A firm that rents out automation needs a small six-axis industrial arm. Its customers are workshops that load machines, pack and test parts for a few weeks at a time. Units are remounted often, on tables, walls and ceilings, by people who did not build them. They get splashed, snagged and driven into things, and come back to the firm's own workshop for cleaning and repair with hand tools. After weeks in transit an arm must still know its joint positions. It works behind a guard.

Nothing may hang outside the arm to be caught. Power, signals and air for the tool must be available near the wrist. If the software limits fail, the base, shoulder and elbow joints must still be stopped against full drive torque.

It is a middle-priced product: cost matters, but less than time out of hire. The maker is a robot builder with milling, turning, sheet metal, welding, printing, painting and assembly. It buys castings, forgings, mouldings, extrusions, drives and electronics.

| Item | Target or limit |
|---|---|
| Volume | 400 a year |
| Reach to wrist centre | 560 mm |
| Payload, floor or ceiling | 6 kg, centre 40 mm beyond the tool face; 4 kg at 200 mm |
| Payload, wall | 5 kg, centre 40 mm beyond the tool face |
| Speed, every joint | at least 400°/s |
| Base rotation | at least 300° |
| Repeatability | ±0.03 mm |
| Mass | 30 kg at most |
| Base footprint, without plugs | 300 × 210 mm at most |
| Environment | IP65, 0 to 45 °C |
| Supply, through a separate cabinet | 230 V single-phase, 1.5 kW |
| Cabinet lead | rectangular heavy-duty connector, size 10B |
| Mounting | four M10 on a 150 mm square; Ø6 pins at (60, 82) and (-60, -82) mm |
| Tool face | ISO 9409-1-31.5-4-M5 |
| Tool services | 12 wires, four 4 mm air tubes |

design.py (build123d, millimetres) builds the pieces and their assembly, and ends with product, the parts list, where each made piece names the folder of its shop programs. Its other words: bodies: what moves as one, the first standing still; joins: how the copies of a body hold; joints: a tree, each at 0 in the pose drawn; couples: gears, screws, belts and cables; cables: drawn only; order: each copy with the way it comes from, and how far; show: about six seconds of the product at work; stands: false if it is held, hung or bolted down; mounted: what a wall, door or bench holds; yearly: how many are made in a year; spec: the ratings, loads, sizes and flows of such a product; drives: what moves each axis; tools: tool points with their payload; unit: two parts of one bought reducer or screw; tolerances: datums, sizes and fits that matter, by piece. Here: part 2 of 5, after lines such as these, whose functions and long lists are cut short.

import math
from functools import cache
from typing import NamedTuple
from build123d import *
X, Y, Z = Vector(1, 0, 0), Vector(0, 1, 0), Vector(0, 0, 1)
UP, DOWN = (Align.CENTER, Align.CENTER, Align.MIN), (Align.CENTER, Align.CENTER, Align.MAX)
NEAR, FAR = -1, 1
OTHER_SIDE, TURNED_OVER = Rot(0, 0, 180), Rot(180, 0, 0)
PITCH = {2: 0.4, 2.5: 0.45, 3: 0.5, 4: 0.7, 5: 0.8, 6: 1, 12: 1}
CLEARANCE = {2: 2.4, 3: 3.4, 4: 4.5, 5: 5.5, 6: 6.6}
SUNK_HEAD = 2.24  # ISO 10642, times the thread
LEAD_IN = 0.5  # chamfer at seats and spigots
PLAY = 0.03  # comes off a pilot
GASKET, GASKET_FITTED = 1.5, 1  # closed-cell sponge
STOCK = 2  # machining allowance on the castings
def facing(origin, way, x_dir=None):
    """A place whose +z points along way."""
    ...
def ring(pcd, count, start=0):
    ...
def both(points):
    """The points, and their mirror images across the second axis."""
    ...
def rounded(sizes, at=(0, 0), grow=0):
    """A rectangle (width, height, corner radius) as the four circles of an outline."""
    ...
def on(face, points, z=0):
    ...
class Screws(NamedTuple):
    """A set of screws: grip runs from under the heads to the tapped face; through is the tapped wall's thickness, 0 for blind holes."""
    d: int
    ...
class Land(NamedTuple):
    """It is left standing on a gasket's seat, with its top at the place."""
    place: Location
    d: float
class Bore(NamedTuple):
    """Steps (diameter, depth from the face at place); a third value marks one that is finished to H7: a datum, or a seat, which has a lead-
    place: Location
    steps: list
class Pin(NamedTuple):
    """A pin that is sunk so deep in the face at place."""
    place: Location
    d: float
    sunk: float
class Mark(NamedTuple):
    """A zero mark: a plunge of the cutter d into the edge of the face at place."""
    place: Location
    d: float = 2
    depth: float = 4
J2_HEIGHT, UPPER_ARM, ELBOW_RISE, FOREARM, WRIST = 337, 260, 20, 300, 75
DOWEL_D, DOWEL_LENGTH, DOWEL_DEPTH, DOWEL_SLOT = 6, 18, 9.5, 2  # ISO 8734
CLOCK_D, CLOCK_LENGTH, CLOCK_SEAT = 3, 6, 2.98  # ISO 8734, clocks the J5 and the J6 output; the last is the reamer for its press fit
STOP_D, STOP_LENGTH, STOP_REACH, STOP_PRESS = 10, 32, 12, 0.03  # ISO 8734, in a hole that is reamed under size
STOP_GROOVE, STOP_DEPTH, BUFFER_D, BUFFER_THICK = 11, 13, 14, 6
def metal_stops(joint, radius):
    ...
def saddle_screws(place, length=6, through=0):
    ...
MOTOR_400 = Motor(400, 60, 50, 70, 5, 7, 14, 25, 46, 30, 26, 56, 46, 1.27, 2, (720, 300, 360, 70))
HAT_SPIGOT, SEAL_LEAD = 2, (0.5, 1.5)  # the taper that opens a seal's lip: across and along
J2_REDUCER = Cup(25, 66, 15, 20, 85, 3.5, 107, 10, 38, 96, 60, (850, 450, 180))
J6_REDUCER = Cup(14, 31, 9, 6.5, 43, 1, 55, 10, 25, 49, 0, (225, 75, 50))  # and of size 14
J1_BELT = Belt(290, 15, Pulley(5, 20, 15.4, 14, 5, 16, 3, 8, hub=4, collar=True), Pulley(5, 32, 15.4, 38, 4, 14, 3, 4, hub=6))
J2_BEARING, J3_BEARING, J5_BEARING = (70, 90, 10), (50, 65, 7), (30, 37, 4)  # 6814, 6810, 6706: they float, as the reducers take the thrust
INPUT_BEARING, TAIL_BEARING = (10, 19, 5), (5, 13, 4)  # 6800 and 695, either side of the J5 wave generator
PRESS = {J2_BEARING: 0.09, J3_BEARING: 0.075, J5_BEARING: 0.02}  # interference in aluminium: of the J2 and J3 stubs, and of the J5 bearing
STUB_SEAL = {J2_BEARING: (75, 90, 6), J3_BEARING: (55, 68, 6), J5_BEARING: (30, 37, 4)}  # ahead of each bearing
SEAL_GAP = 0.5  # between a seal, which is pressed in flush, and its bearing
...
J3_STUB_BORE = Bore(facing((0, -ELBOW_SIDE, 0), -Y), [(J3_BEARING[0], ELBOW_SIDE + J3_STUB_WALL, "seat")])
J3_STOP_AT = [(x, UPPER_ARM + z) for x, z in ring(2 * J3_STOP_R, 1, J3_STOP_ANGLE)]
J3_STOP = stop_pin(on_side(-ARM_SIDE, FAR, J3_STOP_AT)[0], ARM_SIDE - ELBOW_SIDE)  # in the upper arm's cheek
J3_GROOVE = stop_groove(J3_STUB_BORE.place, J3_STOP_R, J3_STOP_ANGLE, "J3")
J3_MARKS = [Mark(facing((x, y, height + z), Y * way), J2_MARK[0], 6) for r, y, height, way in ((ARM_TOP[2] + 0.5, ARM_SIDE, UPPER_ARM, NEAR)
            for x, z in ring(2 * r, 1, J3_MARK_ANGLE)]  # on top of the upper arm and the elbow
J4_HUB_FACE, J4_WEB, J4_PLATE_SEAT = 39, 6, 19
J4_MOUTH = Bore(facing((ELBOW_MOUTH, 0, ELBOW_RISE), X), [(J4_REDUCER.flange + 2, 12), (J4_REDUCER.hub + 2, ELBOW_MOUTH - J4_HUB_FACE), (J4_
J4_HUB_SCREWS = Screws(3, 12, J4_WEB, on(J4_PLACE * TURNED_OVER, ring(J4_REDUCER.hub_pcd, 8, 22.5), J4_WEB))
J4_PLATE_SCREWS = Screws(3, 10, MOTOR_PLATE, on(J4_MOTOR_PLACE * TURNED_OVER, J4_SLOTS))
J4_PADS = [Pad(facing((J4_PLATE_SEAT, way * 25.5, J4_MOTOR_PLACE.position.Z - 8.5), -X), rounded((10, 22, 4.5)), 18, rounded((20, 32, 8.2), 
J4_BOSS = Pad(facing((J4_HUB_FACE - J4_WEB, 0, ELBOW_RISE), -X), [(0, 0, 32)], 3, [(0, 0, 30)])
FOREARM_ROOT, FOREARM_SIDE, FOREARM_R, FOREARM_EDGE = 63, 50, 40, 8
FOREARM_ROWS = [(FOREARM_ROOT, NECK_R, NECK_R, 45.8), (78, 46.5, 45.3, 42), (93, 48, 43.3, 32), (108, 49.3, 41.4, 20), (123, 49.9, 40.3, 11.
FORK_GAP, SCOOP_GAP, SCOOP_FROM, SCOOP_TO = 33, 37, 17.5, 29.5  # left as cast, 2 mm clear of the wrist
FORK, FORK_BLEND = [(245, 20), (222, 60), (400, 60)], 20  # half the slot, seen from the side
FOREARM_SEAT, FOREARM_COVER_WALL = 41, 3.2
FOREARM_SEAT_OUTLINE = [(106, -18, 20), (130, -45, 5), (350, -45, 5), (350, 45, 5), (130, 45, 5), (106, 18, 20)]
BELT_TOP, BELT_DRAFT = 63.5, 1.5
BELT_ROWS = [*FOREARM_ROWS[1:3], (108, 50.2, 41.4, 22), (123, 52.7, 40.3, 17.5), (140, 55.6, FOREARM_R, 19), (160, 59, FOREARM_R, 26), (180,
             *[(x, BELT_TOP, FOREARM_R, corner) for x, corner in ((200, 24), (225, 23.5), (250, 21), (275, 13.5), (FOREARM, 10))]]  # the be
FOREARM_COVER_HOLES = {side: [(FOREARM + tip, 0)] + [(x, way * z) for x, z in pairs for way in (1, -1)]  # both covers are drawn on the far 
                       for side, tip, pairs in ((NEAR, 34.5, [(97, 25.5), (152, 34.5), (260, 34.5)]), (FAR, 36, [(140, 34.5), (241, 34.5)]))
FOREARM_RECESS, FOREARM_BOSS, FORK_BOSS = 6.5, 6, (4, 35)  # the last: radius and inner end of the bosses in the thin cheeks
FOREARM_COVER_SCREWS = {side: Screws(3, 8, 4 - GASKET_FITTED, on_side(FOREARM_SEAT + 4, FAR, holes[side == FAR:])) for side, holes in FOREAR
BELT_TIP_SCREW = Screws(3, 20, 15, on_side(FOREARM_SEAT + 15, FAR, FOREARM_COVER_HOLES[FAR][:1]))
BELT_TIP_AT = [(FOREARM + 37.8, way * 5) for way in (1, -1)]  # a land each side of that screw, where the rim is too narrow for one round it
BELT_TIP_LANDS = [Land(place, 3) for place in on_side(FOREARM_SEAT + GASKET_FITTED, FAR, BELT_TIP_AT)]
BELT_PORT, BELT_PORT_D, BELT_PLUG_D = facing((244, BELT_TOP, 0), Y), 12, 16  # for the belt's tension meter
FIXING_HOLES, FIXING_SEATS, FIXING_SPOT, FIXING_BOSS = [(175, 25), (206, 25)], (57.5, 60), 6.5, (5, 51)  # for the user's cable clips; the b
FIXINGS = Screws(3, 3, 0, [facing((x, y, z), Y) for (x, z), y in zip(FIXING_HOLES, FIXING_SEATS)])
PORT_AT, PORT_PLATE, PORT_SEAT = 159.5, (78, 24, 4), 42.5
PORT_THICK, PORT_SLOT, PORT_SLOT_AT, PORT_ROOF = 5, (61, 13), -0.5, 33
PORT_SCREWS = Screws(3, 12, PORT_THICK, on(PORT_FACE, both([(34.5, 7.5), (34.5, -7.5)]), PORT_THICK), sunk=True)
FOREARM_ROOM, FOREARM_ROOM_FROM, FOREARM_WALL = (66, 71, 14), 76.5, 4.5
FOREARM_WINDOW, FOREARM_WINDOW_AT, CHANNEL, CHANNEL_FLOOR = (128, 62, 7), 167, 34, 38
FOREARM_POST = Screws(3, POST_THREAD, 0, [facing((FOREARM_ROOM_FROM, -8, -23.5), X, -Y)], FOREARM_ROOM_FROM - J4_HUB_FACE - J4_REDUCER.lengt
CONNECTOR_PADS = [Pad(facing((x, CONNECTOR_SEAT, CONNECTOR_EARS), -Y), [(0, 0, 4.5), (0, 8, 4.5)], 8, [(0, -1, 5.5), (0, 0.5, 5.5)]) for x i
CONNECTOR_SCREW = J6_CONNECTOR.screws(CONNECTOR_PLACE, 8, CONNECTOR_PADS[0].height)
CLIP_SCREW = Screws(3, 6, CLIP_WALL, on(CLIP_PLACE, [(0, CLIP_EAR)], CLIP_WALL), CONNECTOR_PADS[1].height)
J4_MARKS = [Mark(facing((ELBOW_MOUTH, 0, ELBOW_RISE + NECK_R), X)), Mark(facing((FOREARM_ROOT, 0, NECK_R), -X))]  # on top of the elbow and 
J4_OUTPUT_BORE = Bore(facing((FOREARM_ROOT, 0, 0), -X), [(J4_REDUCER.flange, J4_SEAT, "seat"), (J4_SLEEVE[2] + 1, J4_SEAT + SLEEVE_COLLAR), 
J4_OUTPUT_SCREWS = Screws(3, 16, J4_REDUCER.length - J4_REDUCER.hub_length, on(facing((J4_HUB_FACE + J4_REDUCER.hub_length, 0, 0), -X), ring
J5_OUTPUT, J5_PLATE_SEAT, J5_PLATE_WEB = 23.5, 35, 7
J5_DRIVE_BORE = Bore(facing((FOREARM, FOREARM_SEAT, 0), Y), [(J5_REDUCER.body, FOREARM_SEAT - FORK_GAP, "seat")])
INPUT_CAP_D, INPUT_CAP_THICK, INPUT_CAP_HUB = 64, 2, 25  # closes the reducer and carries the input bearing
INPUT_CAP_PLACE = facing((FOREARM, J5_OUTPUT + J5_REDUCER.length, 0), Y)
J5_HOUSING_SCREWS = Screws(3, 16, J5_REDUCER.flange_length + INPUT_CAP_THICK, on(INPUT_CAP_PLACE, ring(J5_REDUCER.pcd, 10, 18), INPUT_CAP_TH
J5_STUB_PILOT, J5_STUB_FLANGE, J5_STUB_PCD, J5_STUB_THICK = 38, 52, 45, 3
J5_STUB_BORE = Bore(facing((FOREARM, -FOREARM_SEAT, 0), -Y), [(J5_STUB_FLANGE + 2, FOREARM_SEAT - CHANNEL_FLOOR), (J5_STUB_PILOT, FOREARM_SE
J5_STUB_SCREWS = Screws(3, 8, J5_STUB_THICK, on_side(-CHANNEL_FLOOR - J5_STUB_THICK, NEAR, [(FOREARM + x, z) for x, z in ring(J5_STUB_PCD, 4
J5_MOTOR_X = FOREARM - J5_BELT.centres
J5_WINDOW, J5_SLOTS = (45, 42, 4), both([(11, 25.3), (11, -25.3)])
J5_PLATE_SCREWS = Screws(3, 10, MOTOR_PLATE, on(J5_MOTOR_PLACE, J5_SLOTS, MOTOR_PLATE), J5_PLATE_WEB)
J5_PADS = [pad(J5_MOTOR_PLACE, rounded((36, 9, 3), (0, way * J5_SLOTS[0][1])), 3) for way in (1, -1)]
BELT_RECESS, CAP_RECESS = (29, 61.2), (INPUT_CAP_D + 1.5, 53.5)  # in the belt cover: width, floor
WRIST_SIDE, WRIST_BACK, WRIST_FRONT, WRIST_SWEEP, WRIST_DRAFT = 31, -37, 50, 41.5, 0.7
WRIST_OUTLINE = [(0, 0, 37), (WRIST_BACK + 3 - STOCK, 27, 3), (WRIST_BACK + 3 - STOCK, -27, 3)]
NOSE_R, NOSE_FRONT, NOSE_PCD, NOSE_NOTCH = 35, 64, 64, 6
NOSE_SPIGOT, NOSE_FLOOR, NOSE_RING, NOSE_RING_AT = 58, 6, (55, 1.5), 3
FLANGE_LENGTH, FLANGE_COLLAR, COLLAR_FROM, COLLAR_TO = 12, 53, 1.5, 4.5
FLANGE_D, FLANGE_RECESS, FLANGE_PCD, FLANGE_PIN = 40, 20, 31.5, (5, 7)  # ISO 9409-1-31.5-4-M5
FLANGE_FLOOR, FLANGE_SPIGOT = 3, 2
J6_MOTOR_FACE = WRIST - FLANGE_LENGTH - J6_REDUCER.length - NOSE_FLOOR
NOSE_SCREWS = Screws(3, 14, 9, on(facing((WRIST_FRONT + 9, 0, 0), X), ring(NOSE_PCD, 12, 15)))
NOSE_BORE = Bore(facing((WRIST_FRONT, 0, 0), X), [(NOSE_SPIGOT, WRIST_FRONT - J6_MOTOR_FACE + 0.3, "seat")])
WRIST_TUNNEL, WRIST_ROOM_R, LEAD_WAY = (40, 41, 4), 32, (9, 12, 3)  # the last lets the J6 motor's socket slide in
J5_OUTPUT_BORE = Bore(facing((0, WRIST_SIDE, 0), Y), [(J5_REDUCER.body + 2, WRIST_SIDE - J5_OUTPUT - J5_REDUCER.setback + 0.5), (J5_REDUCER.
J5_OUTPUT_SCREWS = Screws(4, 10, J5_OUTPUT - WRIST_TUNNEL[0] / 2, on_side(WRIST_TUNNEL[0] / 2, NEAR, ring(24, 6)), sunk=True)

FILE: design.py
J5_CLOCK = Pin(facing((0, J5_OUTPUT, 15.5), Y), CLOCK_SEAT, J5_OUTPUT_SCREWS.grip)  # pressed to half its length into the bare wrist housing
J5_BEARING_DEPTH = STUB_SEAL[J5_BEARING][2] + SEAL_GAP + J5_BEARING[2]
J5_BEARING_BORE = Bore(facing((0, -WRIST_SIDE, 0), -Y), [(J5_BEARING[1] - PRESS[J5_BEARING], J5_BEARING_DEPTH, "seat"), (J5_BEARING[1] - 2, WRIST_SIDE - WRIST_TUNNEL[0] / 2 + 2)])
J5_MARKS = [Mark(facing((FOREARM, FOREARM_SEAT, FOREARM_R), Y), depth=FOREARM_SEAT - FORK_GAP), Mark(facing((0, WRIST_SIDE, WRIST_OUTLINE[0][2]), Y))]  # on top of the fork and the wrist
CAP, CAP_THICK = (52, 58, 4), 2.5
CAP_FACE = facing((WRIST_BACK, 0, 0), -X)
CAP_SCREWS = Screws(3, 10, CAP_THICK, on(CAP_FACE, both([(21.5, 24.5), (21.5, -24.5)]), CAP_THICK + GASKET_FITTED))
J6_HOUSING_SCREWS = Screws(3, 10, 4.5, on(Pos(0, 0, NOSE_FLOOR + 4.5), ring(J6_REDUCER.pcd, 6)), NOSE_FLOOR)
J6_CLOCK = Pin(facing((0, 12.5, 0), -Z), CLOCK_SEAT, CLOCK_LENGTH / 2)  # pressed into the flange's back while its tool face lies on the anvil
J6_MARKS = [Mark(Pos(0, 1 - NOSE_PCD / 2, NOSE_FRONT - J6_MOTOR_FACE), depth=1), Mark(Pos(0, -FLANGE_COLLAR / 2, COLLAR_TO), depth=COLLAR_TO - COLLAR_FROM)]  # on top of the nose and the flange
FLANGE_SCREWS = Screws(3, 8, FLANGE_FLOOR, on(Pos(0, 0, FLANGE_FLOOR), ring(13.5, 6)))
TOOL_HOLES = Screws(5, 8, 0, on(Pos(0, 0, FLANGE_LENGTH), ring(FLANGE_PCD, 4, 45)), FLANGE_LENGTH)


# ---- Outlines and features
def tangent_arcs(circles, grow=0):
    """The arcs of the outline that runs anticlockwise round the circles, three points each; straight tangents join them."""
    ways = [math.atan2(b[1] - a[1], b[0] - a[0]) - math.acos((a[2] - b[2]) / math.dist(a[:2], b[:2])) for a, b in zip(circles, circles[1:] + circles[:1])]
    arcs = []
    for k, (x, y, r) in enumerate(circles):
        turn = (ways[k] - ways[k - 1]) % math.tau - (math.tau if r < 0 else 0)
        arcs.append([(x + (r + grow) * math.cos(ways[k - 1] + f * turn), y + (r + grow) * math.sin(ways[k - 1] + f * turn)) for f in (0, 0.5, 1)])
    return arcs


def outline(circles, grow=0):
    with BuildSketch() as sketch:
        if len(circles) == 1:
            with Locations(circles[0][:2]):
                Circle(circles[0][2] + grow)
        else:
            arcs = tangent_arcs(circles, grow)
            with BuildLine():
                for arc, following in zip(arcs, arcs[1:] + arcs[:1]):
                    ThreePointArc(*arc)
                    Line(arc[2], following[0])
            make_face()
    return sketch.face()


def prism(circles, place, height, grow=0, taper=0):
    """The outline raised along the place's z; it narrows by taper a side on the way."""
    with BuildPart() as part:
        extrude(outline(circles, grow), height, dir=Z, taper=math.degrees(math.atan(taper / height)))
    return part.solid().moved(place)


def slab(circles, y0, y1, grow=0, taper=0):
    """An outline in (x, z), drawn from y0 to y1."""
    way = 1 if y1 > y0 else -1
    return prism(circles if way < 0 else [(x, -z, r) for x, z, r in circles[::-1]], facing((0, y0, 0), Y * way), abs(y1 - y0), grow, taper)


def block(x=(-400, 400), y=(-400, 400), z=(-400, 500)):
    x, y, z = sorted(x), sorted(y), sorted(z)
    return Solid.make_box(x[1] - x[0], y[1] - y[0], z[1] - z[0], Plane((x[0], y[0], z[0])))


def posts(points, r, y0, y1, taper=0):
    """Round bosses along y at (x, z)."""
    planes = [Plane((x, y0, z), z_dir=Y * (y1 - y0)) for x, z in points]
    return [Solid.make_cone(r, r - taper, abs(y1 - y0), p) if taper else Solid.make_cylinder(r, abs(y1 - y0), p) for p in planes]


def turned(profile):
    """The solid of revolution about z of the corners (radius, z)."""
    with BuildPart() as part:
        with BuildSketch(Plane.XZ):
            with BuildLine():
                Polyline(*[p for p, before in zip(profile, [profile[-1], *profile]) if math.dist(p, before) > 0.001], close=True)
            make_face()
        revolve(axis=Axis.Z)
    return part.solid()


def tube(inside, outside, z0, z1):
    return turned([(inside / 2, z0), (outside / 2, z0), (outside / 2, z1), (inside / 2, z1)])


def edges_at(part, axis, level):
    return part.faces().filter_by(lambda f: f.geom_type == GeomType.PLANE and abs(f.normal_at().dot(axis.direction)) > 0.999).filter_by_position(axis, level - 0.01, level + 0.01).edges()


def cut(*solids):
    add(list(solids), mode=Mode.SUBTRACT)


def tapped(*sets):
    """Threads at their major diameter, with the tap drill's further depth."""
    tools = []
    for s in sets:
        core = [((s.d - PITCH[s.d]) / 2, -s.thread), ((s.d - PITCH[s.d]) / 2, -s.drilled)] if not s.through else []
        hole = turned([(0, 0), (s.d / 2, 0), (s.d / 2, -s.thread), *core, (0, -s.drilled)])
        tools += [hole.moved(seat * Pos(0, 0, -s.grip)) for seat in s.seats]
    cut(*tools)


def cleared(s, recess=0, over=0):
    """Clearance holes, countersunk for sunk screws, or under a counterbore of diameter recess and height over."""
    r, cone = CLEARANCE[s.d] / 2, SUNK_HEAD * s.d / 2
    top = [(0, 0), (cone, 0), (r, r - cone)] if s.sunk else [(0, over), (recess / 2, over), (recess / 2, 0), (r, 0)] if recess else [(0, 0), (r, 0)]
    hole = turned([*top, (r, -s.grip), (0, -s.grip)])
    cut(*[hole.moved(seat) for seat in s.seats])


def notched(s, width, ways, reach=12, over=30):
    """Recesses for the screw heads, each open toward its way at the piece's edge."""
    tools = []
    for seat, way in zip(s.seats, ways):
        place = facing(seat.position, Plane(seat).z_dir, way)
        tools.append(prism([(0, 0, width / 2), (reach, 0, width / 2)], place, over))
    cut(*tools)


def bored(*bores):
    tools = []
    for bore in bores:
        profile, top = [(0, 0)], 0
        for d, depth, *seat in bore.steps:
            profile += [(d / 2 + LEAD_IN, -top), (d / 2, -top - LEAD_IN)] if "seat" in seat else [(d / 2, -top)]
            profile.append((d / 2, -depth))
            top = depth
        tools.append(turned([*profile, (0, -top)]).moved(bore.place))
    cut(*tools)


def arc_slot(radius, start, end, width, height):
    with BuildPart() as slot:
        with BuildSketch():
            SlotArc(Edge.make_circle(radius, start_angle=start, end_angle=end), width)
        extrude(amount=height)
    return slot.solid()


def grooved(groove):
    cut(arc_slot(groove.radius, groove.start, groove.end, STOP_GROOVE, -STOP_DEPTH).moved(groove.place))
    with Locations(groove.pockets):
        Cylinder(BUFFER_D / 2, BUFFER_THICK, align=UP, mode=Mode.SUBTRACT)


def dowel_slot(points):
    """The second dowel's hole in a cheek is drawn out toward the first, so that their distance may scatter."""
    way = (Vector(points[0]) - Vector(points[1])).normalized() * DOWEL_SLOT / 2
    return [(points[1][0] + k * way.X, points[1][1] + k * way.Y, DOWEL_D / 2) for k in (-1, 1)]


def dowelled(points, y, way):
    cut(*posts(points, DOWEL_D / 2, y, y + way * DOWEL_DEPTH) if way == FAR else [*posts(points[:1], DOWEL_D / 2, y, y - DOWEL_DEPTH), slab(dowel_slot(points), y, y - DOWEL_DEPTH)])


def sunk_in(*holes):
    """The holes of pins, drains and zero marks."""
    for place, d, depth in holes:
        with Locations(place):
            Cylinder(d / 2, depth, align=DOWN, mode=Mode.SUBTRACT)


def landed(*lands):
    for place, d in lands:
        with Locations(place):
            Cylinder(d / 2, GASKET_FITTED, align=DOWN)


def outward(circles, points):
    """For each point (x, z), the way to the nearest place on the outline."""
    rim = outline(circles).outer_wire()
    ways = [rim.closest_points(Vertex(x, z, 0))[0] - Vector(x, z) for x, z in points]
    return [Vector(way.X, 0, way.Y).normalized() for way in ways]


def as_cast(*pads, taper=0):
    return [prism(p.cast, p.place * Pos(0, 0, -p.height), p.height + STOCK, 0, taper) for p in pads]


def faced(*pads, reach=25):
    cut(*[prism(p.swept, p.place, reach) for p in pads])


# ---- Base. Each casting is a skin less a room; stock is the machining allowance on its fitting faces.
def base_radius(z):
    return BASE_FOOT_R - (BASE_FOOT_R - BASE_TOP_R) * z / BASE_HEIGHT


def rear_box(wall=0, low=0):
    box = rounded((110, BOX_WIDTH, BOX_CORNER + 1.4 * wall), (BOX_BACK + 55, 0))
    slope, high = math.tan(math.radians(BOX_DRAFT)), BOX_HEIGHT - wall
    solid = prism(box, Pos(0, 0, low), high - low, -wall - slope * low, slope * (high - low))
    return solid.fillet(2.5, edges_at(solid, Axis.Z, high))


def base_foot(stock):
    """With its blend into the column, which runs out at the foot's edges."""
    slope, top = math.tan(math.radians(PAD_DRAFT)), FOOT_THICK + 2 * FOOT_BLEND
    with BuildPart() as foot:
        add(turned([(0, -stock), (FOOT, -stock), (FOOT, FOOT_THICK), (base_radius(FOOT_THICK), FOOT_THICK), (base_radius(top), top), (0, top)]))
        fillet(edges_at(foot, Axis.Z, FOOT_THICK).sort_by(SortBy.RADIUS)[0], FOOT_BLEND)
        add(prism(rounded((FOOT, FOOT, FOOT_CORNER)), Pos(0, 0, -stock), top + stock, slope * stock, slope * (top + stock)), mode=Mode.INTERSECT)
        on_edge = lambda e: all(p.Z > FOOT_THICK - 0.01 and max(abs(p.X), abs(p.Y)) > FOOT / 2 - 3 for p in (e @ 0, e @ 0.5, e @ 1))
        fillet(foot.edges().filter_by(on_edge), 1)
    return foot.solid()


def base_skin(stock=0):
    slope = math.tan(math.radians(PAD_DRAFT))
    side = prism(rounded((PAD_WIDTH, 50, PAD_CORNER), (0, PAD_FACE.position.Y + 25 - STOCK)), Pos(0, 0, -stock), PAD_HEIGHT + stock, slope * stock, slope * (PAD_HEIGHT + stock))
    with BuildPart() as skin:
        add([turned([(0, -stock), (base_radius(-stock), -stock), (base_radius(BASE_HEIGHT + stock), BASE_HEIGHT + stock), (0, BASE_HEIGHT + stock)]), rear_box(low=-stock), side.fillet(3, edges_at(side, Axis.Z, PAD_HEIGHT))])
        on_column = lambda e: all(abs(math.hypot(p.X, p.Y) - base_radius(p.Z)) < 0.01 for p in (e @ 0, e @ 0.5, e @ 1)) and e.geom_type != GeomType.LINE and 0 < e.center().Z < BASE_HEIGHT - 1
        fillet(skin.edges().filter_by(on_column), BASE_BLEND)
        add([base_foot(stock), *as_cast(SOCKET_PAD)])
        add(prism(rounded((*NAME_PAD[:2], 2), NAME_PAD_AT), Pos(0, 0, BOX_HEIGHT), NAME_PAD[2], 0, 0.2))
    return skin.solid()


def base_room():
    under_deck, inside = DECK - DECK_THICK + 1, lambda z: base_radius(z) - BASE_WALL
    with BuildPart() as room:
        add(rear_box(BOX_WALL, -10))
        with Locations((0, 0, under_deck)):
            Cylinder(BASE_TOP_R + 1, 30, align=UP, mode=Mode.SUBTRACT)
        add(turned([(0, -10), (inside(-10), -10), (inside(under_deck - 4), under_deck - 4), (inside(under_deck) - 4, under_deck), (0, under_deck)]))
        add(prism(rounded(SIDE_WINDOW, SIDE_WINDOW_AT), PAD_FACE * Pos(0, 0, -25), 30))
        cut(*[Solid.make_cylinder(BOTTOM_BOSS, BOTTOM_BOSS_HEIGHT + 11, Plane((x, y, -11))) for x, y in BOTTOM_HOLES])
        shelf = (-J1_BELT.centres - SHELF_LENGTH / 2, -J1_BELT.centres + SHELF_LENGTH / 2)
        cut(*[block(shelf, (way * SHELF_GAP / 2, way * 60), (SHELF + 1, SHELF + 1 + SHELF_THICK)) for way in (NEAR, FAR)])
        cut(*as_cast(DECK_PAD, SOCKET_PAD, *SHELF_PADS))
        with Locations(on(SOCKET_FACE, [*SOCKET_HOLES, EARTH_AT])):
            Cylinder(*SOCKET_BOSS, align=DOWN, mode=Mode.SUBTRACT)
    return room.solid()


@cache
def make_base():
    with BuildPart() as base:
        add(base_skin())
        cut(base_room(), prism(BOTTOM, Location(), BOTTOM_RECESS, 0.4), prism(rounded(SOCKET_WINDOW), SOCKET_FACE * Pos(0, 0, -12), 13))
        with GridLocations(FOOT_HOLES, FOOT_HOLES, 2, 2):
            Cylinder(FOOT_HOLE / 2, FOOT_THICK, align=UP, mode=Mode.SUBTRACT)
        cut(block(z=(0, 10)).moved(PAD_FACE))
        faced(DECK_PAD, SOCKET_PAD, *SHELF_PADS, reach=5)
        bored(J1_MOUTH)
        grooved(J1_GROOVE)
        sunk_in(*FOOT_PINS, *J1_DRAINS)
        landed(*SIDE_SCREWS.lands, *SOCKET_SCREWS.lands, *BOTTOM_SCREWS.lands)
        cleared(J1_HUB_SCREWS)
        tapped(SIDE_SCREWS, SOCKET_SCREWS, AIR_INLETS, VENT, EARTH_SCREW, BOTTOM_SCREWS, J1_PLATE_SCREWS, BRACKET_SCREWS, EARTH_STUD, NAME_PAD_HOLES)
        with Locations((0, -BASE_TOP_R, BASE_HEIGHT)):
            Cylinder(ZERO_MARK[0] / 2, ZERO_MARK[2], align=DOWN, mode=Mode.SUBTRACT)
    return base.solid()


# ---- Shoulder
def shoulder_section(z, *sizes):
    """Eight tangent arcs."""
    a, b, front, side, corner = sizes
    front_centre, side_centre = Vector(a - front, 0), Vector(0, b - side)
    apart = side_centre - front_centre
    along, u = ((front - corner) ** 2 - (side - corner) ** 2 + apart.length ** 2) / (2 * apart.length), apart.normalized()
    centre = front_centre + u * along + Vector(-u.Y, u.X) * math.sqrt((front - corner) ** 2 - along ** 2)
    first, last = (centre - front_centre).normalized(), (centre - side_centre).normalized()
    p, m, q = ((centre + way * corner) for way in (first, (first + last).normalized(), last))
    half = [[(p.X, -p.Y), (a, 0), (p.X, p.Y)], [(v.X, v.Y) for v in (p, m, q)], [(q.X, q.Y), (0, b), (-q.X, q.Y)], [(-v.X, v.Y) for v in (q, m, p)]]
    return Wire([Edge.make_three_point_arc(*((way * x, way * y, z) for x, y in arc)) for way in (1, -1) for arc in half])


@cache
def shoulder_form(wall=0):
    """Lofted up to the J2 axis, and revolved over it."""
    sections = [shoulder_section(z, *(size - wall for size in sizes)) for z, *sizes in SHOULDER_ROWS]
    with BuildPart() as form:
        add(Solid.make_loft(sections))
        revolve(split(Face(sections[-1]), Plane.YZ, mode=Mode.PRIVATE).face(), Axis((0, 0, J2_HEIGHT), -Y), 180)
    return form.solid()


def shoulder_fork(wall=0):
    x, z, mouth, end = NECK_SCOOP
    with BuildPart() as fork:
        for floor, slope, corner in (FORK_FLOOR, RAMP):
            add(prism(rounded((2 * SHOULDER_GAP, 300, corner), (0, 150)), Pos(0, 0, floor) * Rot(0, -slope, 0) * facing((-200, 0, 0), X), 400, wall))
        for way in (NEAR, FAR):
            add(posts([(x, z)], mouth + wall, way * (SHOULDER_GAP - 5), way * (COVER_SEAT + 5), mouth - end))
    return fork.solid()


def shoulder_skin(way, stock=0):
    """The part on that side of the split, before the fork is taken out."""
    with BuildPart() as skin:
        add(shoulder_form())
        cut(block(y=(SHOULDER_SPLIT - way * stock, -way * 200)), slab(SHOULDER_SEAT, way * (COVER_SEAT + stock), way * 110, -stock))
        if way == FAR:
            with Locations((0, 0, SHOULDER_FOOT)):
                Cylinder(BELL_R, BELL_TOP - SHOULDER_FOOT, align=UP)
                Box(BELL_ISLAND, 2 * (STOCK - SHOULDER_SPLIT), BELL_TOP - SHOULDER_FOOT, align=UP)
    return skin.solid()


def shoulder_bosses(r, y0, y1):
    """Round each bolt and dowel, and on into the wall."""
    return [slab([(x, z, r), (math.copysign(BASE_TOP_R, x), z, r)], y0, y1) for x, z in SHOULDER_BOLT_HOLES + SHOULDER_DOWELS]


def shoulder_room(way):
    split_at, wall = SHOULDER_SPLIT, SHOULDER_WALL
    with BuildPart() as room:
        add(shoulder_form(wall))
        add(block(y=(split_at - way * 10, way * CHANNEL_TOP), z=(SHOULDER_PAN if way == FAR else SHOULDER_FOOT - 1, 275)), mode=Mode.INTERSECT)
        cut(shoulder_fork(wall))
        add(slab(SHOULDER_WINDOW, way * (SHOULDER_GAP + wall), way * (COVER_SEAT + 6)))
        cut(*posts([(0, J2_HEIGHT)], *((J2_HUB_R + 4, 60, 100) if way == FAR else (J2_BOSS_R, -60, -J2_BOSS_TOP))))
        if way == FAR:
            cut(block(y=(split_at - 20, split_at + wall), z=(100, SILL)), Solid.make_cylinder(BELL_R, 40, Plane((0, 0, BELL_TOP), z_dir=-Z)))
            add(Solid.make_cylinder(BELL_DISH[0], 10, Plane.XY.offset(BELL_DISH[1])))
            cut(prism([(x, 0, STOP_BOSS) for x in (BELL_R, BASE_TOP_R)], Pos(0, 0, SHOULDER_FOOT), J1_STOP.sunk + 5))
            cut(*shoulder_bosses(BOLT_BOSS, split_at - 20, split_at + 17))
        else:
            cut(block(z=(BELL_TOP + 2, SILL)), *as_cast(*SHOULDER_PADS))
            cut(*shoulder_bosses(BOLT_BOSS + 1.5, split_at + 20, -80))
    return room.part


@cache
def make_shoulder():
    with BuildPart() as shoulder:
        add(shoulder_skin(FAR))
        cut(shoulder_fork())
        cut(shoulder_room(FAR))
        bored(J1_OUTPUT_BORE, J2_OUTPUT_BORE)
        cleared(J2_OUTPUT_SCREWS)
        landed(*SHOULDER_COVER_SCREWS.lands)
        tapped(J1_OUTPUT_SCREWS, J2_PLUG, J2_DRAINS, SHOULDER_BOLTS, SHOULDER_COVER_SCREWS)
        sunk_in(J1_STOP)
        dowelled(SHOULDER_DOWELS, SHOULDER_SPLIT, FAR)
        cut(*posts([(J2_MARK[1], J2_HEIGHT)], J2_MARK[0] / 2, SHOULDER_GAP - 1, SHOULDER_GAP + J2_MARK[2]))
    return shoulder.solid()

@cache
def make_shoulder_cheek():
    with BuildPart() as cheek:
        add(shoulder_skin(NEAR))
        cut(shoulder_fork())
        cut(shoulder_room(NEAR))
        faced(*SHOULDER_PADS)
        cut(prism(rounded(DOG_FOOT, DOG_FOOT_AT), DOG_PLACE, DOG_SUNK + 1))
        bored(J2_SUPPORT_BORE, J2_SEAL_BORE)
        landed(*SHOULDER_COVER_SCREWS.moved(OTHER_SIDE).lands)
        cleared(SHOULDER_BOLTS, BOLT_RECESS, 40)
        tapped(SHOULDER_COVER_SCREWS.moved(OTHER_SIDE), saddle_screws(SHOULDER_SADDLE), SHOULDER_STUD)
        cleared(DOG_SCREWS)
        dowelled(SHOULDER_DOWELS, SHOULDER_SPLIT, NEAR)
        cut(slab([(0, SHOULDER_FOOT - 2, ZERO_MARK[0] / 2), (0, SHOULDER_FOOT + ZERO_MARK[2] - 1, ZERO_MARK[0] / 2)], ZERO_MARK[1] - BASE_TOP_R, -COVER_SEAT))
    return cheek.solid()


def shoulder_cover_skin():
    return shoulder_form() & slab(SHOULDER_SEAT, COVER_RIM, 110, -0.5, 0.8)


def shoulder_cover_room():
    return shoulder_form(COVER_WALL).cut(block(y=(75, -200)), block(z=(COVER_CHIN, 0)), *posts(SHOULDER_COVER_HOLES, COVER_BOSS, 100, 76, 0.9))


SHOULDER_NOTCHES = [Vector(x, 0, max(z - J2_HEIGHT, 0)).normalized() for x, z in SHOULDER_COVER_HOLES]


@cache
def make_shoulder_cover():
    with BuildPart() as cover:
        add(shoulder_cover_skin())
        cut(shoulder_cover_room())
        notched(SHOULDER_COVER_SCREWS, COVER_RECESS, SHOULDER_NOTCHES)
        cleared(SHOULDER_COVER_SCREWS)
    return cover.solid()


# ---- Upper arm
def crotch(wall=0):
    """The slot for the elbow. Its saddle floor is scooped out front and back for the forearm."""
    slot = slab(CROTCH, ARM_SIDE + wall, -ARM_SIDE - wall, wall)
    scoop = turned([(0, FOREARM_SWEEP[0][1]), *[(r + min(wall, SCOOP_WALL), along) for r, along in FOREARM_SWEEP], (0, FOREARM_SWEEP[-1][1])])
    with BuildPart() as room:
        add(slot.fillet(CROTCH_CORNER + wall, [e for y in (1, -1) for e in edges_at(slot, Axis.Y, y * (ARM_SIDE + wall))]))
        add([scoop.moved(Pos(0, 0, UPPER_ARM) * Rot(0, angle, 0) * facing((0, 0, ELBOW_RISE), X, Z * math.copysign(1, angle))) for angle in metal_stops("J3", J3_STOP_R)])
    return room.solid()


def arm_form(way, y0, y1, wall=0):
    swell = lambda y: ARM_DRAFT * (way * COVER_SEAT - y) / (way * COVER_SEAT - ARM_SPLIT)
    return slab(ARM_OUTLINE, y0, y1, swell(y0) - wall, swell(y0) - swell(y1))


def arm_skin(way, stock=0):
    """The part on that side of the split, before the crotch is taken out."""
    start = ARM_SPLIT - way * stock
    with BuildPart() as skin:
        add(arm_form(way, start, way * ARM_SIDE))
        fillet(edges_at(skin, Axis.Y, way * ARM_SIDE), ARM_EDGE)
        add(arm_form(way, start, way * (COVER_SEAT + stock)) & slab(ARM_RAISED, way * 50, way * 90, 0.5, 1.2))
        if way == NEAR:
            add(as_cast(COLLAR_PAD, taper=0.2))
    return skin.solid()


def arm_bosses(r, y0, y1):
    """Round each bolt, and on into the nearest wall."""
    return [slab([(x, z, r), (x + 10 * way.X, z + 10 * way.Z, r)], y0, y1) for (x, z), way in zip(ARM_BOLT_HOLES, outward(ARM_OUTLINE, ARM_BOLT_HOLES))]


def arm_room(way):
    start, top = ARM_SPLIT - way * 10, way * (COVER_SEAT + 6)
    with BuildPart() as room:
        add([arm_form(way, start, way * (ARM_SIDE - 5), ARM_WALL), slab(ARM_COVER, way * 50, way * ARM_SIDE, -ARM_WALL - 0.5)])
        cut(crotch(ARM_WALL), block(z=(230, 400)))
        cut(*posts([(0, 0)], HUB_R + 1, J2_RING if way == FAR else J2_STUB_WALL, way * 70))
        if way == FAR:
            cut(*arm_bosses(BOLT_BOSS - 1, start - 1, ARM_SPLIT + 17))
        else:
            cut(*arm_bosses(BOLT_BOSS + 1, start + 1, -70))
            cut(tube(2 * J2_STOP_R - STOP_GROOVE - 2 * GROOVE_WALL, 3 * HUB_R, -STOP_DEPTH - GROOVE_WALL, 5).moved(J2_GROOVE.place) & posts([(0, 0)], HUB_R + 0.5, 0, -70)[0])
        cut(*posts(ARM_DOWELS, BOLT_BOSS - 1, start - way, ARM_SPLIT + way * 16))
        add(slab(ARM_COVER, top, way * CHEEK_FLOOR, -ARM_WALL + 0.3, 0.5).cut(*posts(ARM_COVER_HOLES, SCREW_BOSS, way * 60, way * 100)))
        if way == FAR:
            cut(*as_cast(J3_BOSS, *J3_PADS))
        else:
            cut(*as_cast(*CHEEK_PADS, J3_SUPPORT_PAD), *posts(J3_STOP_AT, STOP_BOSS, -60, -ARM_SIDE - J3_STOP.sunk - GROOVE_WALL))
        add(slab(rounded(J3_WINDOW if way == FAR else HARNESS_WINDOW, J3_MOTOR_AT), way * 50, way * 75))
    return room.solids().sort_by(SortBy.VOLUME)[-1]


@cache
def make_upper_arm():
    with BuildPart() as arm:
        add(arm_skin(FAR))
        cut(crotch())
        cut(arm_room(FAR))
        faced(J3_BOSS, J3_PADS[0], J3_FACES[FAR])
        bored(J2_DRIVE_BORE, J2_DATUM_BORE, J3_HUB_BORE)
        landed(*ARM_COVER_SCREWS[FAR].lands)
        cleared(J3_HUB_SCREWS)
        tapped(J2_HOUSING_SCREWS, J3_PLATE_SCREWS, ARM_BOLTS, ARM_COVER_SCREWS[FAR])
        dowelled(ARM_DOWELS, ARM_SPLIT, FAR)
        sunk_in(J3_MARKS[0])
        cut(*posts([(J2_MARK[1], 0)], J2_MARK[0] / 2, ARM_SIDE - J2_MARK[2], ARM_SIDE + 1))
    return arm.solid()


OPEN_BOLT = ARM_BOLTS._replace(seats=ARM_BOLTS.seats[1:2])


@cache
def make_upper_arm_cheek():
    with BuildPart() as cheek:
        add(arm_skin(NEAR))
        cut(crotch())
        cut(arm_room(NEAR))
        faced(COLLAR_PAD, *CHEEK_PADS, J3_SUPPORT_PAD, J3_FACES[NEAR])
        bored(J2_STUB_BORE, J3_SUPPORT_BORE, J3_SEAL_BORE)
        landed(*ARM_COVER_SCREWS[NEAR].lands)
        grooved(J2_GROOVE)
        cleared(ARM_BOLTS, BOLT_RECESS, 18)
        notched(OPEN_BOLT, BOLT_RECESS, [-X], over=18)
        tapped(ARM_COVER_SCREWS[NEAR], saddle_screws(ARM_SADDLE), J2_CONNECTOR_SCREW)
        sunk_in(J3_STOP)
        dowelled(ARM_DOWELS, ARM_SPLIT, NEAR)
    return cheek.solid()


def arm_cover_skin(way, stock=0, wall=0):
    rim, top = COVER_RIM - stock, COVER_TOP - wall
    with BuildPart() as skin:
        add(slab(ARM_COVER, way * rim, way * top, (COVER_SEAT - rim) * 0.05 - wall, (top - rim) * 0.05))
        fillet(edges_at(skin, Axis.Y, way * top), COVER_EDGE - wall)
    return skin.solid()


def arm_cover_room(way):
    return arm_cover_skin(way, 2 * STOCK, COVER_WALL).cut(*posts(ARM_COVER_HOLES, COVER_BOSS, way * 100, way * 76, 0.9))


ARM_NOTCHES = outward(ARM_COVER, ARM_COVER_HOLES)


@cache
def make_upper_arm_cover(way):
    with BuildPart() as cover:
        add(arm_cover_skin(way))
        cut(arm_cover_room(way))
        notched(ARM_COVER_SCREWS[way], COVER_RECESS, ARM_NOTCHES)
        cleared(ARM_COVER_SCREWS[way])
    return cover.solid()


# ---- Elbow
def elbow_section(x, half, bottom, top, fullness, widest):
    points = []
    for k in range(24):
        c, s = math.cos(k * math.pi / 12 - math.pi / 2), math.sin(k * math.pi / 12 - math.pi / 2)
        r = (abs(c) ** fullness + abs(s) ** fullness) ** (-1 / fullness)
        points.append(Vector(x, half * r * c, widest + r * s * (top - widest if s > 0 else widest - bottom)))
    return Wire([Edge.make_spline(points, periodic=True, parameters=list(range(25)))])


@cache
def elbow_loft(wall=0):
    rows = [(x + wall * max(0, -x - 38) / 36, half - wall, bottom + wall, top - wall, *rest) for x, half, bottom, top, *rest in ELBOW_ROWS]
    return Solid.make_loft([elbow_section(*row) for row in rows])


@cache
def elbow_form():
    with BuildPart() as form:
        add(elbow_loft())
        add([cone for way in (NEAR, FAR) for cone in posts([(0, 0)], ELBOW_R + ELBOW_DRAFT, way * 10, way * (ELBOW_SIDE + STOCK), ELBOW_DRAFT)])
        on_barrel = lambda e: e.geom_type == GeomType.BSPLINE and abs(math.hypot((e @ 0.5).X, (e @ 0.5).Z) - ELBOW_R - ELBOW_DRAFT / 2) < ELBOW_DRAFT / 2
        fillet(form.edges().filter_by(on_barrel), ELBOW_BLEND)
    return form.solid()


def elbow_skin(stock=0):
    """Before the slot for the rear cover is taken out."""
    rib = Box(*ELBOW_RIB, mode=Mode.PRIVATE).solid()
    with BuildPart() as skin:
        add(elbow_form())
        add(rib.fillet(4, rib.edges()).moved(Pos(ELBOW_RIB_AT)))
        if not stock:
            add(block(y=(-ELBOW_SIDE, ELBOW_SIDE)), mode=Mode.INTERSECT)
    return skin.solid()


def hood_posts(x0, x1, r):
    return [Solid.make_cylinder(r, x1 - x0, Plane((x0, y, z), z_dir=X)) for y, z in HOOD_HOLES]


def elbow_room():
    web = J4_HUB_FACE - J4_WEB
    with BuildPart() as room:
        add(elbow_loft(ELBOW_WALL))
        add(posts([(0, 0)], ELBOW_R - 5, J3_STUB_WALL, -25))
        cut(tube(2 * J3_STOP_R - STOP_GROOVE - 2 * GROOVE_WALL, 3 * ELBOW_R, -STOP_DEPTH - GROOVE_WALL, 0).moved(J3_GROOVE.place))
        cut(block(x=(web + 1, 100)), block(y=(J3_SEAT_WALL, 100)), *[block((HOOD_FACE + HOOD_FRAME, -100), (way * HOOD_WINDOW, way * 100)) for way in (NEAR, FAR)])
        cut(*as_cast(J4_BOSS, *J4_PADS), *hood_posts(-45, HOOD_FACE + 11, SCREW_BOSS))
        add(posts([(0, 0)], J3_SEAT_HOLE / 2, J3_STUB_WALL, ELBOW_SIDE))
    return room.solid()


@cache
def make_elbow():
    with BuildPart() as elbow:
        add(elbow_skin())
        cut(block((HOOD_FACE, -100), (-HOOD_SLOT, HOOD_SLOT)), block(x=(HOOD_EAR, -100)))
        cut(elbow_room())
        faced(J4_BOSS, *J4_PADS, reach=70)
        bored(J4_MOUTH, J3_OUTPUT_BORE, J3_STUB_BORE)
        grooved(J3_GROOVE)
        sunk_in(J3_MARKS[1], J4_MARKS[0])
        cleared(J4_HUB_SCREWS)
        landed(*HOOD_SCREWS.lands)
        tapped(J3_OUTPUT_SCREWS, J4_PLATE_SCREWS, HOOD_SCREWS)
    return elbow.solid()


def elbow_cover_skin(stock=0):
    return elbow_form() & prism(rounded((2 * HOOD_SLOT - 2, 160, 5)), HOOD_RIM * Pos(0, 0, -stock), 60 + stock, stock / 40, (60 + stock) / 40)


def elbow_cover_room():
    bosses = [Solid.make_cone(6.5, 8.5, 40, Plane((HOOD_FACE + 5, y, z), z_dir=-X)) for y, z in HOOD_HOLES]
    return (elbow_loft(ELBOW_WALL) & prism(rounded((2 * HOOD_WINDOW + 2, 160, 5)), HOOD_RIM * Pos(0, 0, -2 * STOCK), 60, 0, 2)).cut(*bosses)


HOOD_NOTCHES = [Z * math.copysign(1, z) for y, z in HOOD_HOLES]


@cache
def make_elbow_cover():
    with BuildPart() as cover:
        add(elbow_cover_skin())
        cut(elbow_cover_room())
        notched(HOOD_SCREWS, HOOD_RECESS, HOOD_NOTCHES)
        cleared(HOOD_SCREWS)
    return cover.solid()


# ---- Forearm
@cache
def forearm_form(wall=0):
    """Round at the root, square with round edges from the last row on, and round about J5."""
    last = FOREARM_ROWS[-1][0]
    with BuildPart() as form:
        with BuildSketch(Plane.XZ):
            with Locations((FOREARM, 0)):
                Circle(FOREARM_R - wall)
            with Locations((last, 0)):
                Rectangle(FOREARM - last, 2 * (FOREARM_R - wall), align=(Align.MIN, Align.CENTER))
        extrude(amount=FOREARM_SIDE - wall, both=True)
        fillet(form.edges().filter_by(lambda e: abs(e.center().Y) > FOREARM_SEAT and e.center().X > last + 1), FOREARM_EDGE - wall)
        for x, half_width, half_height, corner in FOREARM_ROWS:
            with BuildSketch(Plane.YZ.offset(x)):
                RectangleRounded(2 * (half_width - wall), 2 * (half_height - wall), corner - wall)
        loft()
    return form.solid()


def thin_cheek_holes(side):
    return [(x, z) for x, z in FOREARM_COVER_HOLES[side] if FORK[1][0] < x < FOREARM]


def forearm_fork(wall=0):
    """The slot for the wrist, widened above and below where the nose swings in."""
    with BuildPart() as slot:
        with BuildSketch(Plane.XZ):
            Polygon(*[(x - wall, z) for x, z in FORK[::-1]], *[(x - wall, -z) for x, z in FORK], align=None)
        extrude(amount=SCOOP_GAP + wall, both=True)
        if not wall:
            fillet(slot.edges().filter_by(lambda e: abs(e.center().Y) < 1 and abs(e.center().Z) == FORK[0][1]), FORK_BLEND)
        for way in (NEAR, FAR):
            with BuildSketch(Plane.YZ.offset(200)):
                Polygon(*[(way * (y + wall), way * z) for y, z in ((FORK_GAP, SCOOP_FROM), (FORK_GAP, -SCOOP_FROM), (SCOOP_GAP, -SCOOP_TO), (SCOOP_GAP, SCOOP_TO))], align=None)
            extrude(amount=FOREARM - 200, mode=Mode.SUBTRACT)
            cut(*posts([(FOREARM, 0)], FOREARM_R - 0.5, way * (FORK_GAP + wall), way * 60), *posts(thin_cheek_holes(way), FORK_BOSS[0], way * (FORK_BOSS[1] + wall), way * 60))
    return slot.solid()


def forearm_skin(stock=0):
    """Before the fork is taken out."""
    with BuildPart() as skin:
        add(forearm_form())
        cut(*[slab(FOREARM_SEAT_OUTLINE, way * (FOREARM_SEAT + stock), way * 60, -stock) for way in (NEAR, FAR)])
        add(prism(rounded(PORT_PLATE, (PORT_AT, 0)), Pos(0, 0, FOREARM_R - 2), PORT_SEAT - FOREARM_R + 2 + stock, 0.6, 0.4))
    return skin.solid()


def window_bosses():
    """Round the cover screws beside each window, so that the gasket has a seat inside their lands."""
    return [boss for way in (NEAR, FAR) for boss in posts([(x, z) for x, z in FOREARM_COVER_HOLES[way] if abs(x - FOREARM_WINDOW_AT) < FOREARM_WINDOW[0] / 2], FOREARM_BOSS, way * 20, way * 60)]


def forearm_room():
    with BuildPart() as room:
        for width, end in ((FOREARM_ROOM[0], J5_MOTOR_X + 15), (2 * (J5_PLATE_SEAT - J5_PLATE_WEB), FORK[0][0])):
            add(prism(rounded((width, *FOREARM_ROOM[1:])), facing((FOREARM_ROOM_FROM, 0, 0), X), end - FOREARM_ROOM_FROM))
        cut(forearm_fork(FOREARM_WALL + 0.5))
        add(slab(rounded(FOREARM_WINDOW, (FOREARM_WINDOW_AT, 0)), -55, 55).cut(*window_bosses()))
        add(slab([(J5_MOTOR_X, 0, CHANNEL / 2), (FOREARM - 20, 0, CHANNEL / 2)], -CHANNEL_FLOOR, -55))
        cut(block((J5_MOTOR_X - 27, 260), (J5_PLATE_SEAT - J5_PLATE_WEB, J5_PLATE_SEAT - 1)))
        cut(*as_cast(*J5_PADS, *CONNECTOR_PADS), prism(rounded(PORT_PLATE, (PORT_AT, 0)), Pos(0, 0, PORT_ROOF), 5))
        add(slab(rounded(J5_WINDOW, (J5_MOTOR_X, 0)), 20, FOREARM_SEAT))
    return room.solid()


def port_slot():
    return [(PORT_SLOT_AT + way * (PORT_SLOT[0] - PORT_SLOT[1]) / 2, 0, PORT_SLOT[1] / 2) for way in (-1, 1)]


def forearm_cover_sets(side):
    return [FOREARM_COVER_SCREWS[side]] + [BELT_TIP_SCREW] * (side == FAR)


def forearm_cover_lands(side):
    return FOREARM_COVER_SCREWS[side].lands + BELT_TIP_LANDS * (side == FAR)


def forearm_lands(side):
    return [Land((Location() if side == FAR else TURNED_OVER) * place, d) for place, d in forearm_cover_lands(side)]


def forearm_cover_threads(side):
    """Those in the thin cheeks go through, into the open fork."""
    screws, *tip = (s.moved(Location() if side == FAR else TURNED_OVER) for s in forearm_cover_sets(side))
    thin = [seat for seat in screws.seats if FORK[1][0] < seat.position.X < FOREARM]
    return screws._replace(seats=thin, through=FOREARM_SEAT + GASKET_FITTED - FORK_BOSS[1]), screws._replace(seats=[seat for seat in screws.seats if seat not in thin]), *tip


@cache
def make_forearm():
    with BuildPart() as forearm:
        add(forearm_skin())
        cut(forearm_fork())
        cut(forearm_room(), prism(port_slot(), Pos(PORT_AT, 0, 30), 20))
        faced(*J5_PADS, *CONNECTOR_PADS)
        sunk_in(J4_MARKS[1], J5_MARKS[0])
        bored(J4_OUTPUT_BORE, J5_DRIVE_BORE, J5_STUB_BORE)
        landed(*forearm_lands(NEAR), *forearm_lands(FAR), *PORT_SCREWS.lands)
        tapped(J4_OUTPUT_SCREWS, J5_HOUSING_SCREWS, J5_STUB_SCREWS, J5_PLATE_SCREWS, PORT_SCREWS, FOREARM_POST, CONNECTOR_SCREW, CLIP_SCREW)
        tapped(*forearm_cover_threads(NEAR), *forearm_cover_threads(FAR))
    return forearm.solid()


def belt_section(x, half_width, half_height, corner):
    """The far half of a section, with draft about the cover's seat."""
    slope = math.tan(math.radians(BELT_DRAFT))
    low, high = half_height + slope * FOREARM_SEAT, half_height - slope * (half_width - FOREARM_SEAT)
    with BuildSketch(Plane.YZ.offset(x)) as section:
        Polygon((0, -low), (half_width, -high), (half_width, high), (0, low), align=None)
        fillet(section.vertices().group_by(Axis.X)[-1], corner)
    return section.sketch.face()


@cache
def belt_form(wall=0):
    """Lofted up to the J5 axis, and revolved about it."""
    sections = [belt_section(x, *(size - wall for size in sizes)) for x, *sizes in BELT_ROWS]
    with BuildPart() as form:
        add(Solid.make_loft([section.outer_wire() for section in sections]))
        revolve(split(sections[-1], Plane.XY, mode=Mode.PRIVATE).face(), Axis((FOREARM, 0, 0), Y), 180)
    return form.solid()


def forearm_cover_form(side, wall=0):
    return belt_form(wall) if side == FAR else forearm_form(wall)


def forearm_cover_skin(side, stock=0):
    return forearm_cover_form(side) & slab(FOREARM_SEAT_OUTLINE, FOREARM_SEAT + GASKET_FITTED - stock, 70, -0.5, 1)


def forearm_cover_room(side):
    bosses = posts(FOREARM_COVER_HOLES[side] + BELT_TIP_AT * (side == FAR), FOREARM_BOSS + 0.4, 66, 34, 1.2) + (posts(FIXING_HOLES, FIXING_BOSS[0], 66, FIXING_BOSS[1], 0.5) if side == FAR else [])
    return forearm_cover_form(side, FOREARM_COVER_WALL).cut(block(y=(36, -100)), block(x=(FOREARM_WINDOW_AT - FOREARM_WINDOW[0] / 2, 0)), *bosses)


def forearm_notches(screws):
    return [Z * math.copysign(1, seat.position.Z) if abs(seat.position.Z) > 1 else X for seat in screws.seats]


def belt_recess():
    return [(x, 0, BELT_RECESS[0] / 2) for x in (J5_MOTOR_X, FOREARM)]


@cache
def make_forearm_cover(side):
    with BuildPart() as cover:
        add(forearm_cover_skin(side))
        cut(forearm_cover_room(side))
        for screws in forearm_cover_sets(side):
            notched(screws, FOREARM_RECESS, forearm_notches(screws))
            cleared(screws)
        if side == FAR:
            cut(slab(belt_recess(), FOREARM_SEAT, BELT_RECESS[1]), *posts([(FOREARM, 0)], CAP_RECESS[0] / 2, FOREARM_SEAT, CAP_RECESS[1]))
            with Locations(FIXINGS.seats):
                Cylinder(FIXING_SPOT / 2, 10, align=UP, mode=Mode.SUBTRACT)
            tapped(FIXINGS)
            with Locations(BELT_PORT):
                Cylinder(BELT_PORT_D / 2, 2 * FOREARM_COVER_WALL, mode=Mode.SUBTRACT)
    return cover.solid()


# ---- Wrist
def wrist_skin(stock=0):
    with BuildPart() as skin:
        add([slab(WRIST_OUTLINE, 0, way * (WRIST_SIDE + stock), WRIST_DRAFT, WRIST_DRAFT * (1 + stock / WRIST_SIDE)) for way in (NEAR, FAR)])
        sweep = [post for way in (NEAR, FAR) for post in posts([(0, 0)], WRIST_SWEEP - stock, way * (WRIST_SIDE + stock), way * 40, -0.2 * stock)]
        add(Solid.make_cylinder(NOSE_R, WRIST_FRONT + stock, Plane.YZ) - sweep)
    return skin.solid()


def wrist_room():
    with BuildPart() as room:
        add(prism(rounded(WRIST_TUNNEL), facing((WRIST_BACK - 10, 0, 0), X), WRIST_FRONT - WRIST_BACK + 20))
        add(Solid.make_cylinder(WRIST_ROOM_R, WRIST_TUNNEL[0] - 4, Plane((0, 2 - WRIST_TUNNEL[0] / 2, 0), z_dir=Y)))
        add(prism(rounded(LEAD_WAY, (0.5 - WRIST_TUNNEL[0] / 2, 0)), facing((-LEAD_WAY[1] / 2, 0, 0), X), WRIST_FRONT + 15))
    return room.solid()

@cache
def make_wrist():
    with BuildPart() as wrist:
        add(wrist_skin())
        cut(wrist_room(), block(x=(WRIST_BACK, -60)))
        bored(NOSE_BORE, J5_OUTPUT_BORE, J5_BEARING_BORE)
        cleared(J5_OUTPUT_SCREWS)
        sunk_in(J5_CLOCK, J5_MARKS[1])
        landed(*CAP_SCREWS.lands)
        tapped(NOSE_SCREWS, CAP_SCREWS)
    return wrist.solid()


# ---- Turned pieces
def hub_profile(r, z0, z1, edge=LEAD_IN):
    """An outside diameter from z0 up to z1 with a lead-in at z1."""
    return [(r, z0), (r, z1 - edge), (r - edge, z1)]


def stub_profile(bearing, pressed, collar):
    """From the end that is pressed into the link, over the collar on z = 0, on which the seal runs, to the bearing seat (k5)."""
    r, inside, track = bearing[0] / 2, bearing[0] / 2 - STUB_WALL[bearing], STUB_SEAL[bearing][0] / 2
    top, tight = collar + bearing[2], r + PRESS[bearing] / 2
    return [(inside + LEAD_IN, -pressed), (tight - LEAD_IN, -pressed), (tight, LEAD_IN - pressed), (tight, 0), (track, 0), (track, collar - SEAL_LEAD[1]), (track - SEAL_LEAD[0], collar),
            *hub_profile(r + 0.005, collar, top), (inside + LEAD_IN, top), (inside, top - LEAD_IN), (inside, LEAD_IN - pressed)]


J2_STUB_R, J2_STUB_END, J2_STUB_FLOOR = J2_BEARING[0] / 2 - STUB_WALL[J2_BEARING], 0.5 - ARM_SIDE - J2_STUB_WALL, STUB_WEB_AT - STUB_WEB - ARM_SIDE
J2_STUB = [(J2_STUB_R + STUB_FLARE, J2_STUB_END), *stub_profile(J2_BEARING, -J2_STUB_END, J2_BEARING_Y - ARM_SIDE)[1:-1], (J2_STUB_R, J2_STUB_FLOOR + STUB_WEB),
           (0, J2_STUB_FLOOR + STUB_WEB), (0, J2_STUB_FLOOR), (J2_STUB_R, J2_STUB_FLOOR), (J2_STUB_R, J2_STUB_END + 2 * STUB_FLARE)]
GUARD = [(J2_STUB_R, 0), *hub_profile((J2_BEARING[1] + GUARD_PRESS) / 2, 0, GUARD_THICK, 0.2), (J2_STUB_R + 3, GUARD_THICK), (J2_STUB_R + 0.5, GUARD_THICK - 0.7), (J2_STUB_R, GUARD_THICK - 1.3)]
J3_STUB = stub_profile(J3_BEARING, ELBOW_SIDE + J3_STUB_WALL - 0.5, J3_BEARING_Y - ELBOW_SIDE)
J5_STUB_SHOULDER = CHANNEL_FLOOR - FORK_GAP
J5_STUB_BORE_R, J5_STUB_END = J5_BEARING[0] / 2 - STUB_WALL[J5_BEARING], CHANNEL_FLOOR - WRIST_SIDE + J5_BEARING_DEPTH
J5_STUB = [(J5_STUB_BORE_R + 1.5, -J5_STUB_THICK), (J5_STUB_FLANGE / 2, -J5_STUB_THICK), (J5_STUB_FLANGE / 2, 0), *hub_profile((J5_STUB_PILOT - PLAY) / 2, 0, J5_STUB_SHOULDER),
           *hub_profile(J5_BEARING[0] / 2 - 0.01, J5_STUB_SHOULDER, J5_STUB_END), (J5_STUB_BORE_R, J5_STUB_END), (J5_STUB_BORE_R, 1.5 - J5_STUB_THICK)]  # slides into its seal and bearing (g6)
J5_STUB_PLACE = facing((FOREARM, -CHANNEL_FLOOR, 0), Y)
INPUT_CAP_SPIGOT, INPUT_CAP_BEARING = 1, INPUT_CAP_THICK - 1 - INPUT_BEARING[2]  # the spigot's length, and the level of the bearing's inner face
J5_CAVITY = 43.4  # the reducer's open back
INPUT_CAP = [(INPUT_BEARING[1] / 2 + LEAD_IN, INPUT_CAP_BEARING), (INPUT_CAP_HUB / 2, INPUT_CAP_BEARING), (INPUT_CAP_HUB / 2, -INPUT_CAP_SPIGOT), ((J5_CAVITY - PLAY) / 2 - 0.3, -INPUT_CAP_SPIGOT),
             ((J5_CAVITY - PLAY) / 2, 0.3 - INPUT_CAP_SPIGOT), ((J5_CAVITY - PLAY) / 2, 0), *hub_profile(INPUT_CAP_D / 2, 0, INPUT_CAP_THICK, 0.2), (INPUT_BEARING[1] / 2 - 1.5, INPUT_CAP_THICK),
             (INPUT_BEARING[1] / 2 - 1.5, INPUT_CAP_THICK - 1), (INPUT_BEARING[1] / 2, INPUT_CAP_THICK - 1), (INPUT_BEARING[1] / 2, INPUT_CAP_BEARING + LEAD_IN)]


def make_input_cap():
    with BuildPart() as cap:
        add(turned(INPUT_CAP))
        cleared(J5_HOUSING_SCREWS.moved(INPUT_CAP_PLACE.inverse()))
    return cap.solid()


DOG_TOP = DOG_SUNK + SHOULDER_GAP - ARM_SIDE + STOP_REACH
DOG_OUTLINE = rounded(DOG_FOOT, DOG_FOOT_AT, -PLAY)


def make_stop_dog():
    with BuildPart() as dog:
        extrude(outline(DOG_OUTLINE), DOG_THICK, dir=Z)
        add(arc_slot(J2_STOP_R, 90 - DOG_SPREAD, 90 + DOG_SPREAD, STOP_D, DOG_TOP - DOG_THICK).moved(Pos(0, 0, DOG_THICK)))
        tapped(DOG_SCREWS.moved(DOG_PLACE.inverse()))
    return dog.solid()


def stub_window():
    with BuildSketch() as window:
        Circle(J2_STUB_R)
        with Locations((0, STUB_WINDOW_AT)):
            Rectangle(3 * J2_STUB_R, J2_STUB_R, align=(Align.CENTER, Align.MIN), mode=Mode.INTERSECT)
        fillet(window.vertices(), STUB_WINDOW_CORNER)
    return Pos(0, 0, J2_STUB_FLOOR) * window.face()


def make_j2_stub():
    window = stub_window()
    with BuildPart() as stub:
        add(turned(J2_STUB))
        extrude(window, STUB_WEB, dir=Z, mode=Mode.SUBTRACT)
        tapped(STUB_SADDLE_SCREWS.moved(J2_STUB_BORE.place.inverse()))
    return stub.solid()


def make_bearing_guard():
    return turned(GUARD)


def make_j3_stub():
    return turned(J3_STUB)


def make_j5_stub():
    with BuildPart() as stub:
        add(turned(J5_STUB))
        cleared(J5_STUB_SCREWS.moved(J5_STUB_PLACE.inverse()))
    return stub.solid()


def sleeve_profile(sleeve):
    """The collar stands on z = 0 and lies between the reducer's output and the link."""
    inside, outside, collar, long, short = sleeve[0] / 2, sleeve[1] / 2 - 0.05, sleeve[2] / 2, sleeve[3], sleeve[4]
    mouth = inside + SLEEVE_FLARE[0]
    return [(mouth, -long), (outside - 0.3, -long), (outside, 0.3 - long), (outside, 0), (collar, 0), (collar, SLEEVE_COLLAR - 0.1),
            *hub_profile(outside, SLEEVE_COLLAR - 0.1, short, 0.3), (mouth, short), (inside, short - SLEEVE_FLARE[1]), (inside, SLEEVE_FLARE[1] - long)]


def make_sleeve(sleeve):
    return turned(sleeve_profile(sleeve))


def ring_groove(ring_size):
    """Face groove for an O-ring (bore, cord): inner and outer radius, depth."""
    return ring_size[0] / 2 - 0.2, ring_size[0] / 2 + 1.35 * ring_size[1] - 0.1, 0.8 * ring_size[1]


MOTOR_PILOT_LENGTH = 2.5
ADAPTER_R = J2_REDUCER.flange / 2 - 0.15  # the reducer's spigot centres it
ADAPTER = [(MOTOR_400.pilot / 2 + LEAD_IN, 0), (ADAPTER_R - LEAD_IN, 0), (ADAPTER_R, LEAD_IN), *hub_profile(ADAPTER_R, LEAD_IN, ADAPTER_THICK)[1:],
           (J2_REDUCER.spigot / 2 + LEAD_IN, ADAPTER_THICK), (J2_REDUCER.spigot / 2, ADAPTER_THICK - LEAD_IN), (J2_REDUCER.spigot / 2, ADAPTER_THICK - 2.5),
           (MOTOR_400.pilot / 2, ADAPTER_THICK - 2.5), (MOTOR_400.pilot / 2, LEAD_IN)]
ADAPTER_HOLES = Screws(5, 30, ADAPTER_THICK, on(Pos(0, 0, ADAPTER_THICK), ring(J2_REDUCER.pcd, 8, 22.5)))
J2_MOTOR_SCREWS = motor_screws(MOTOR_400, 14, ADAPTER_THICK)
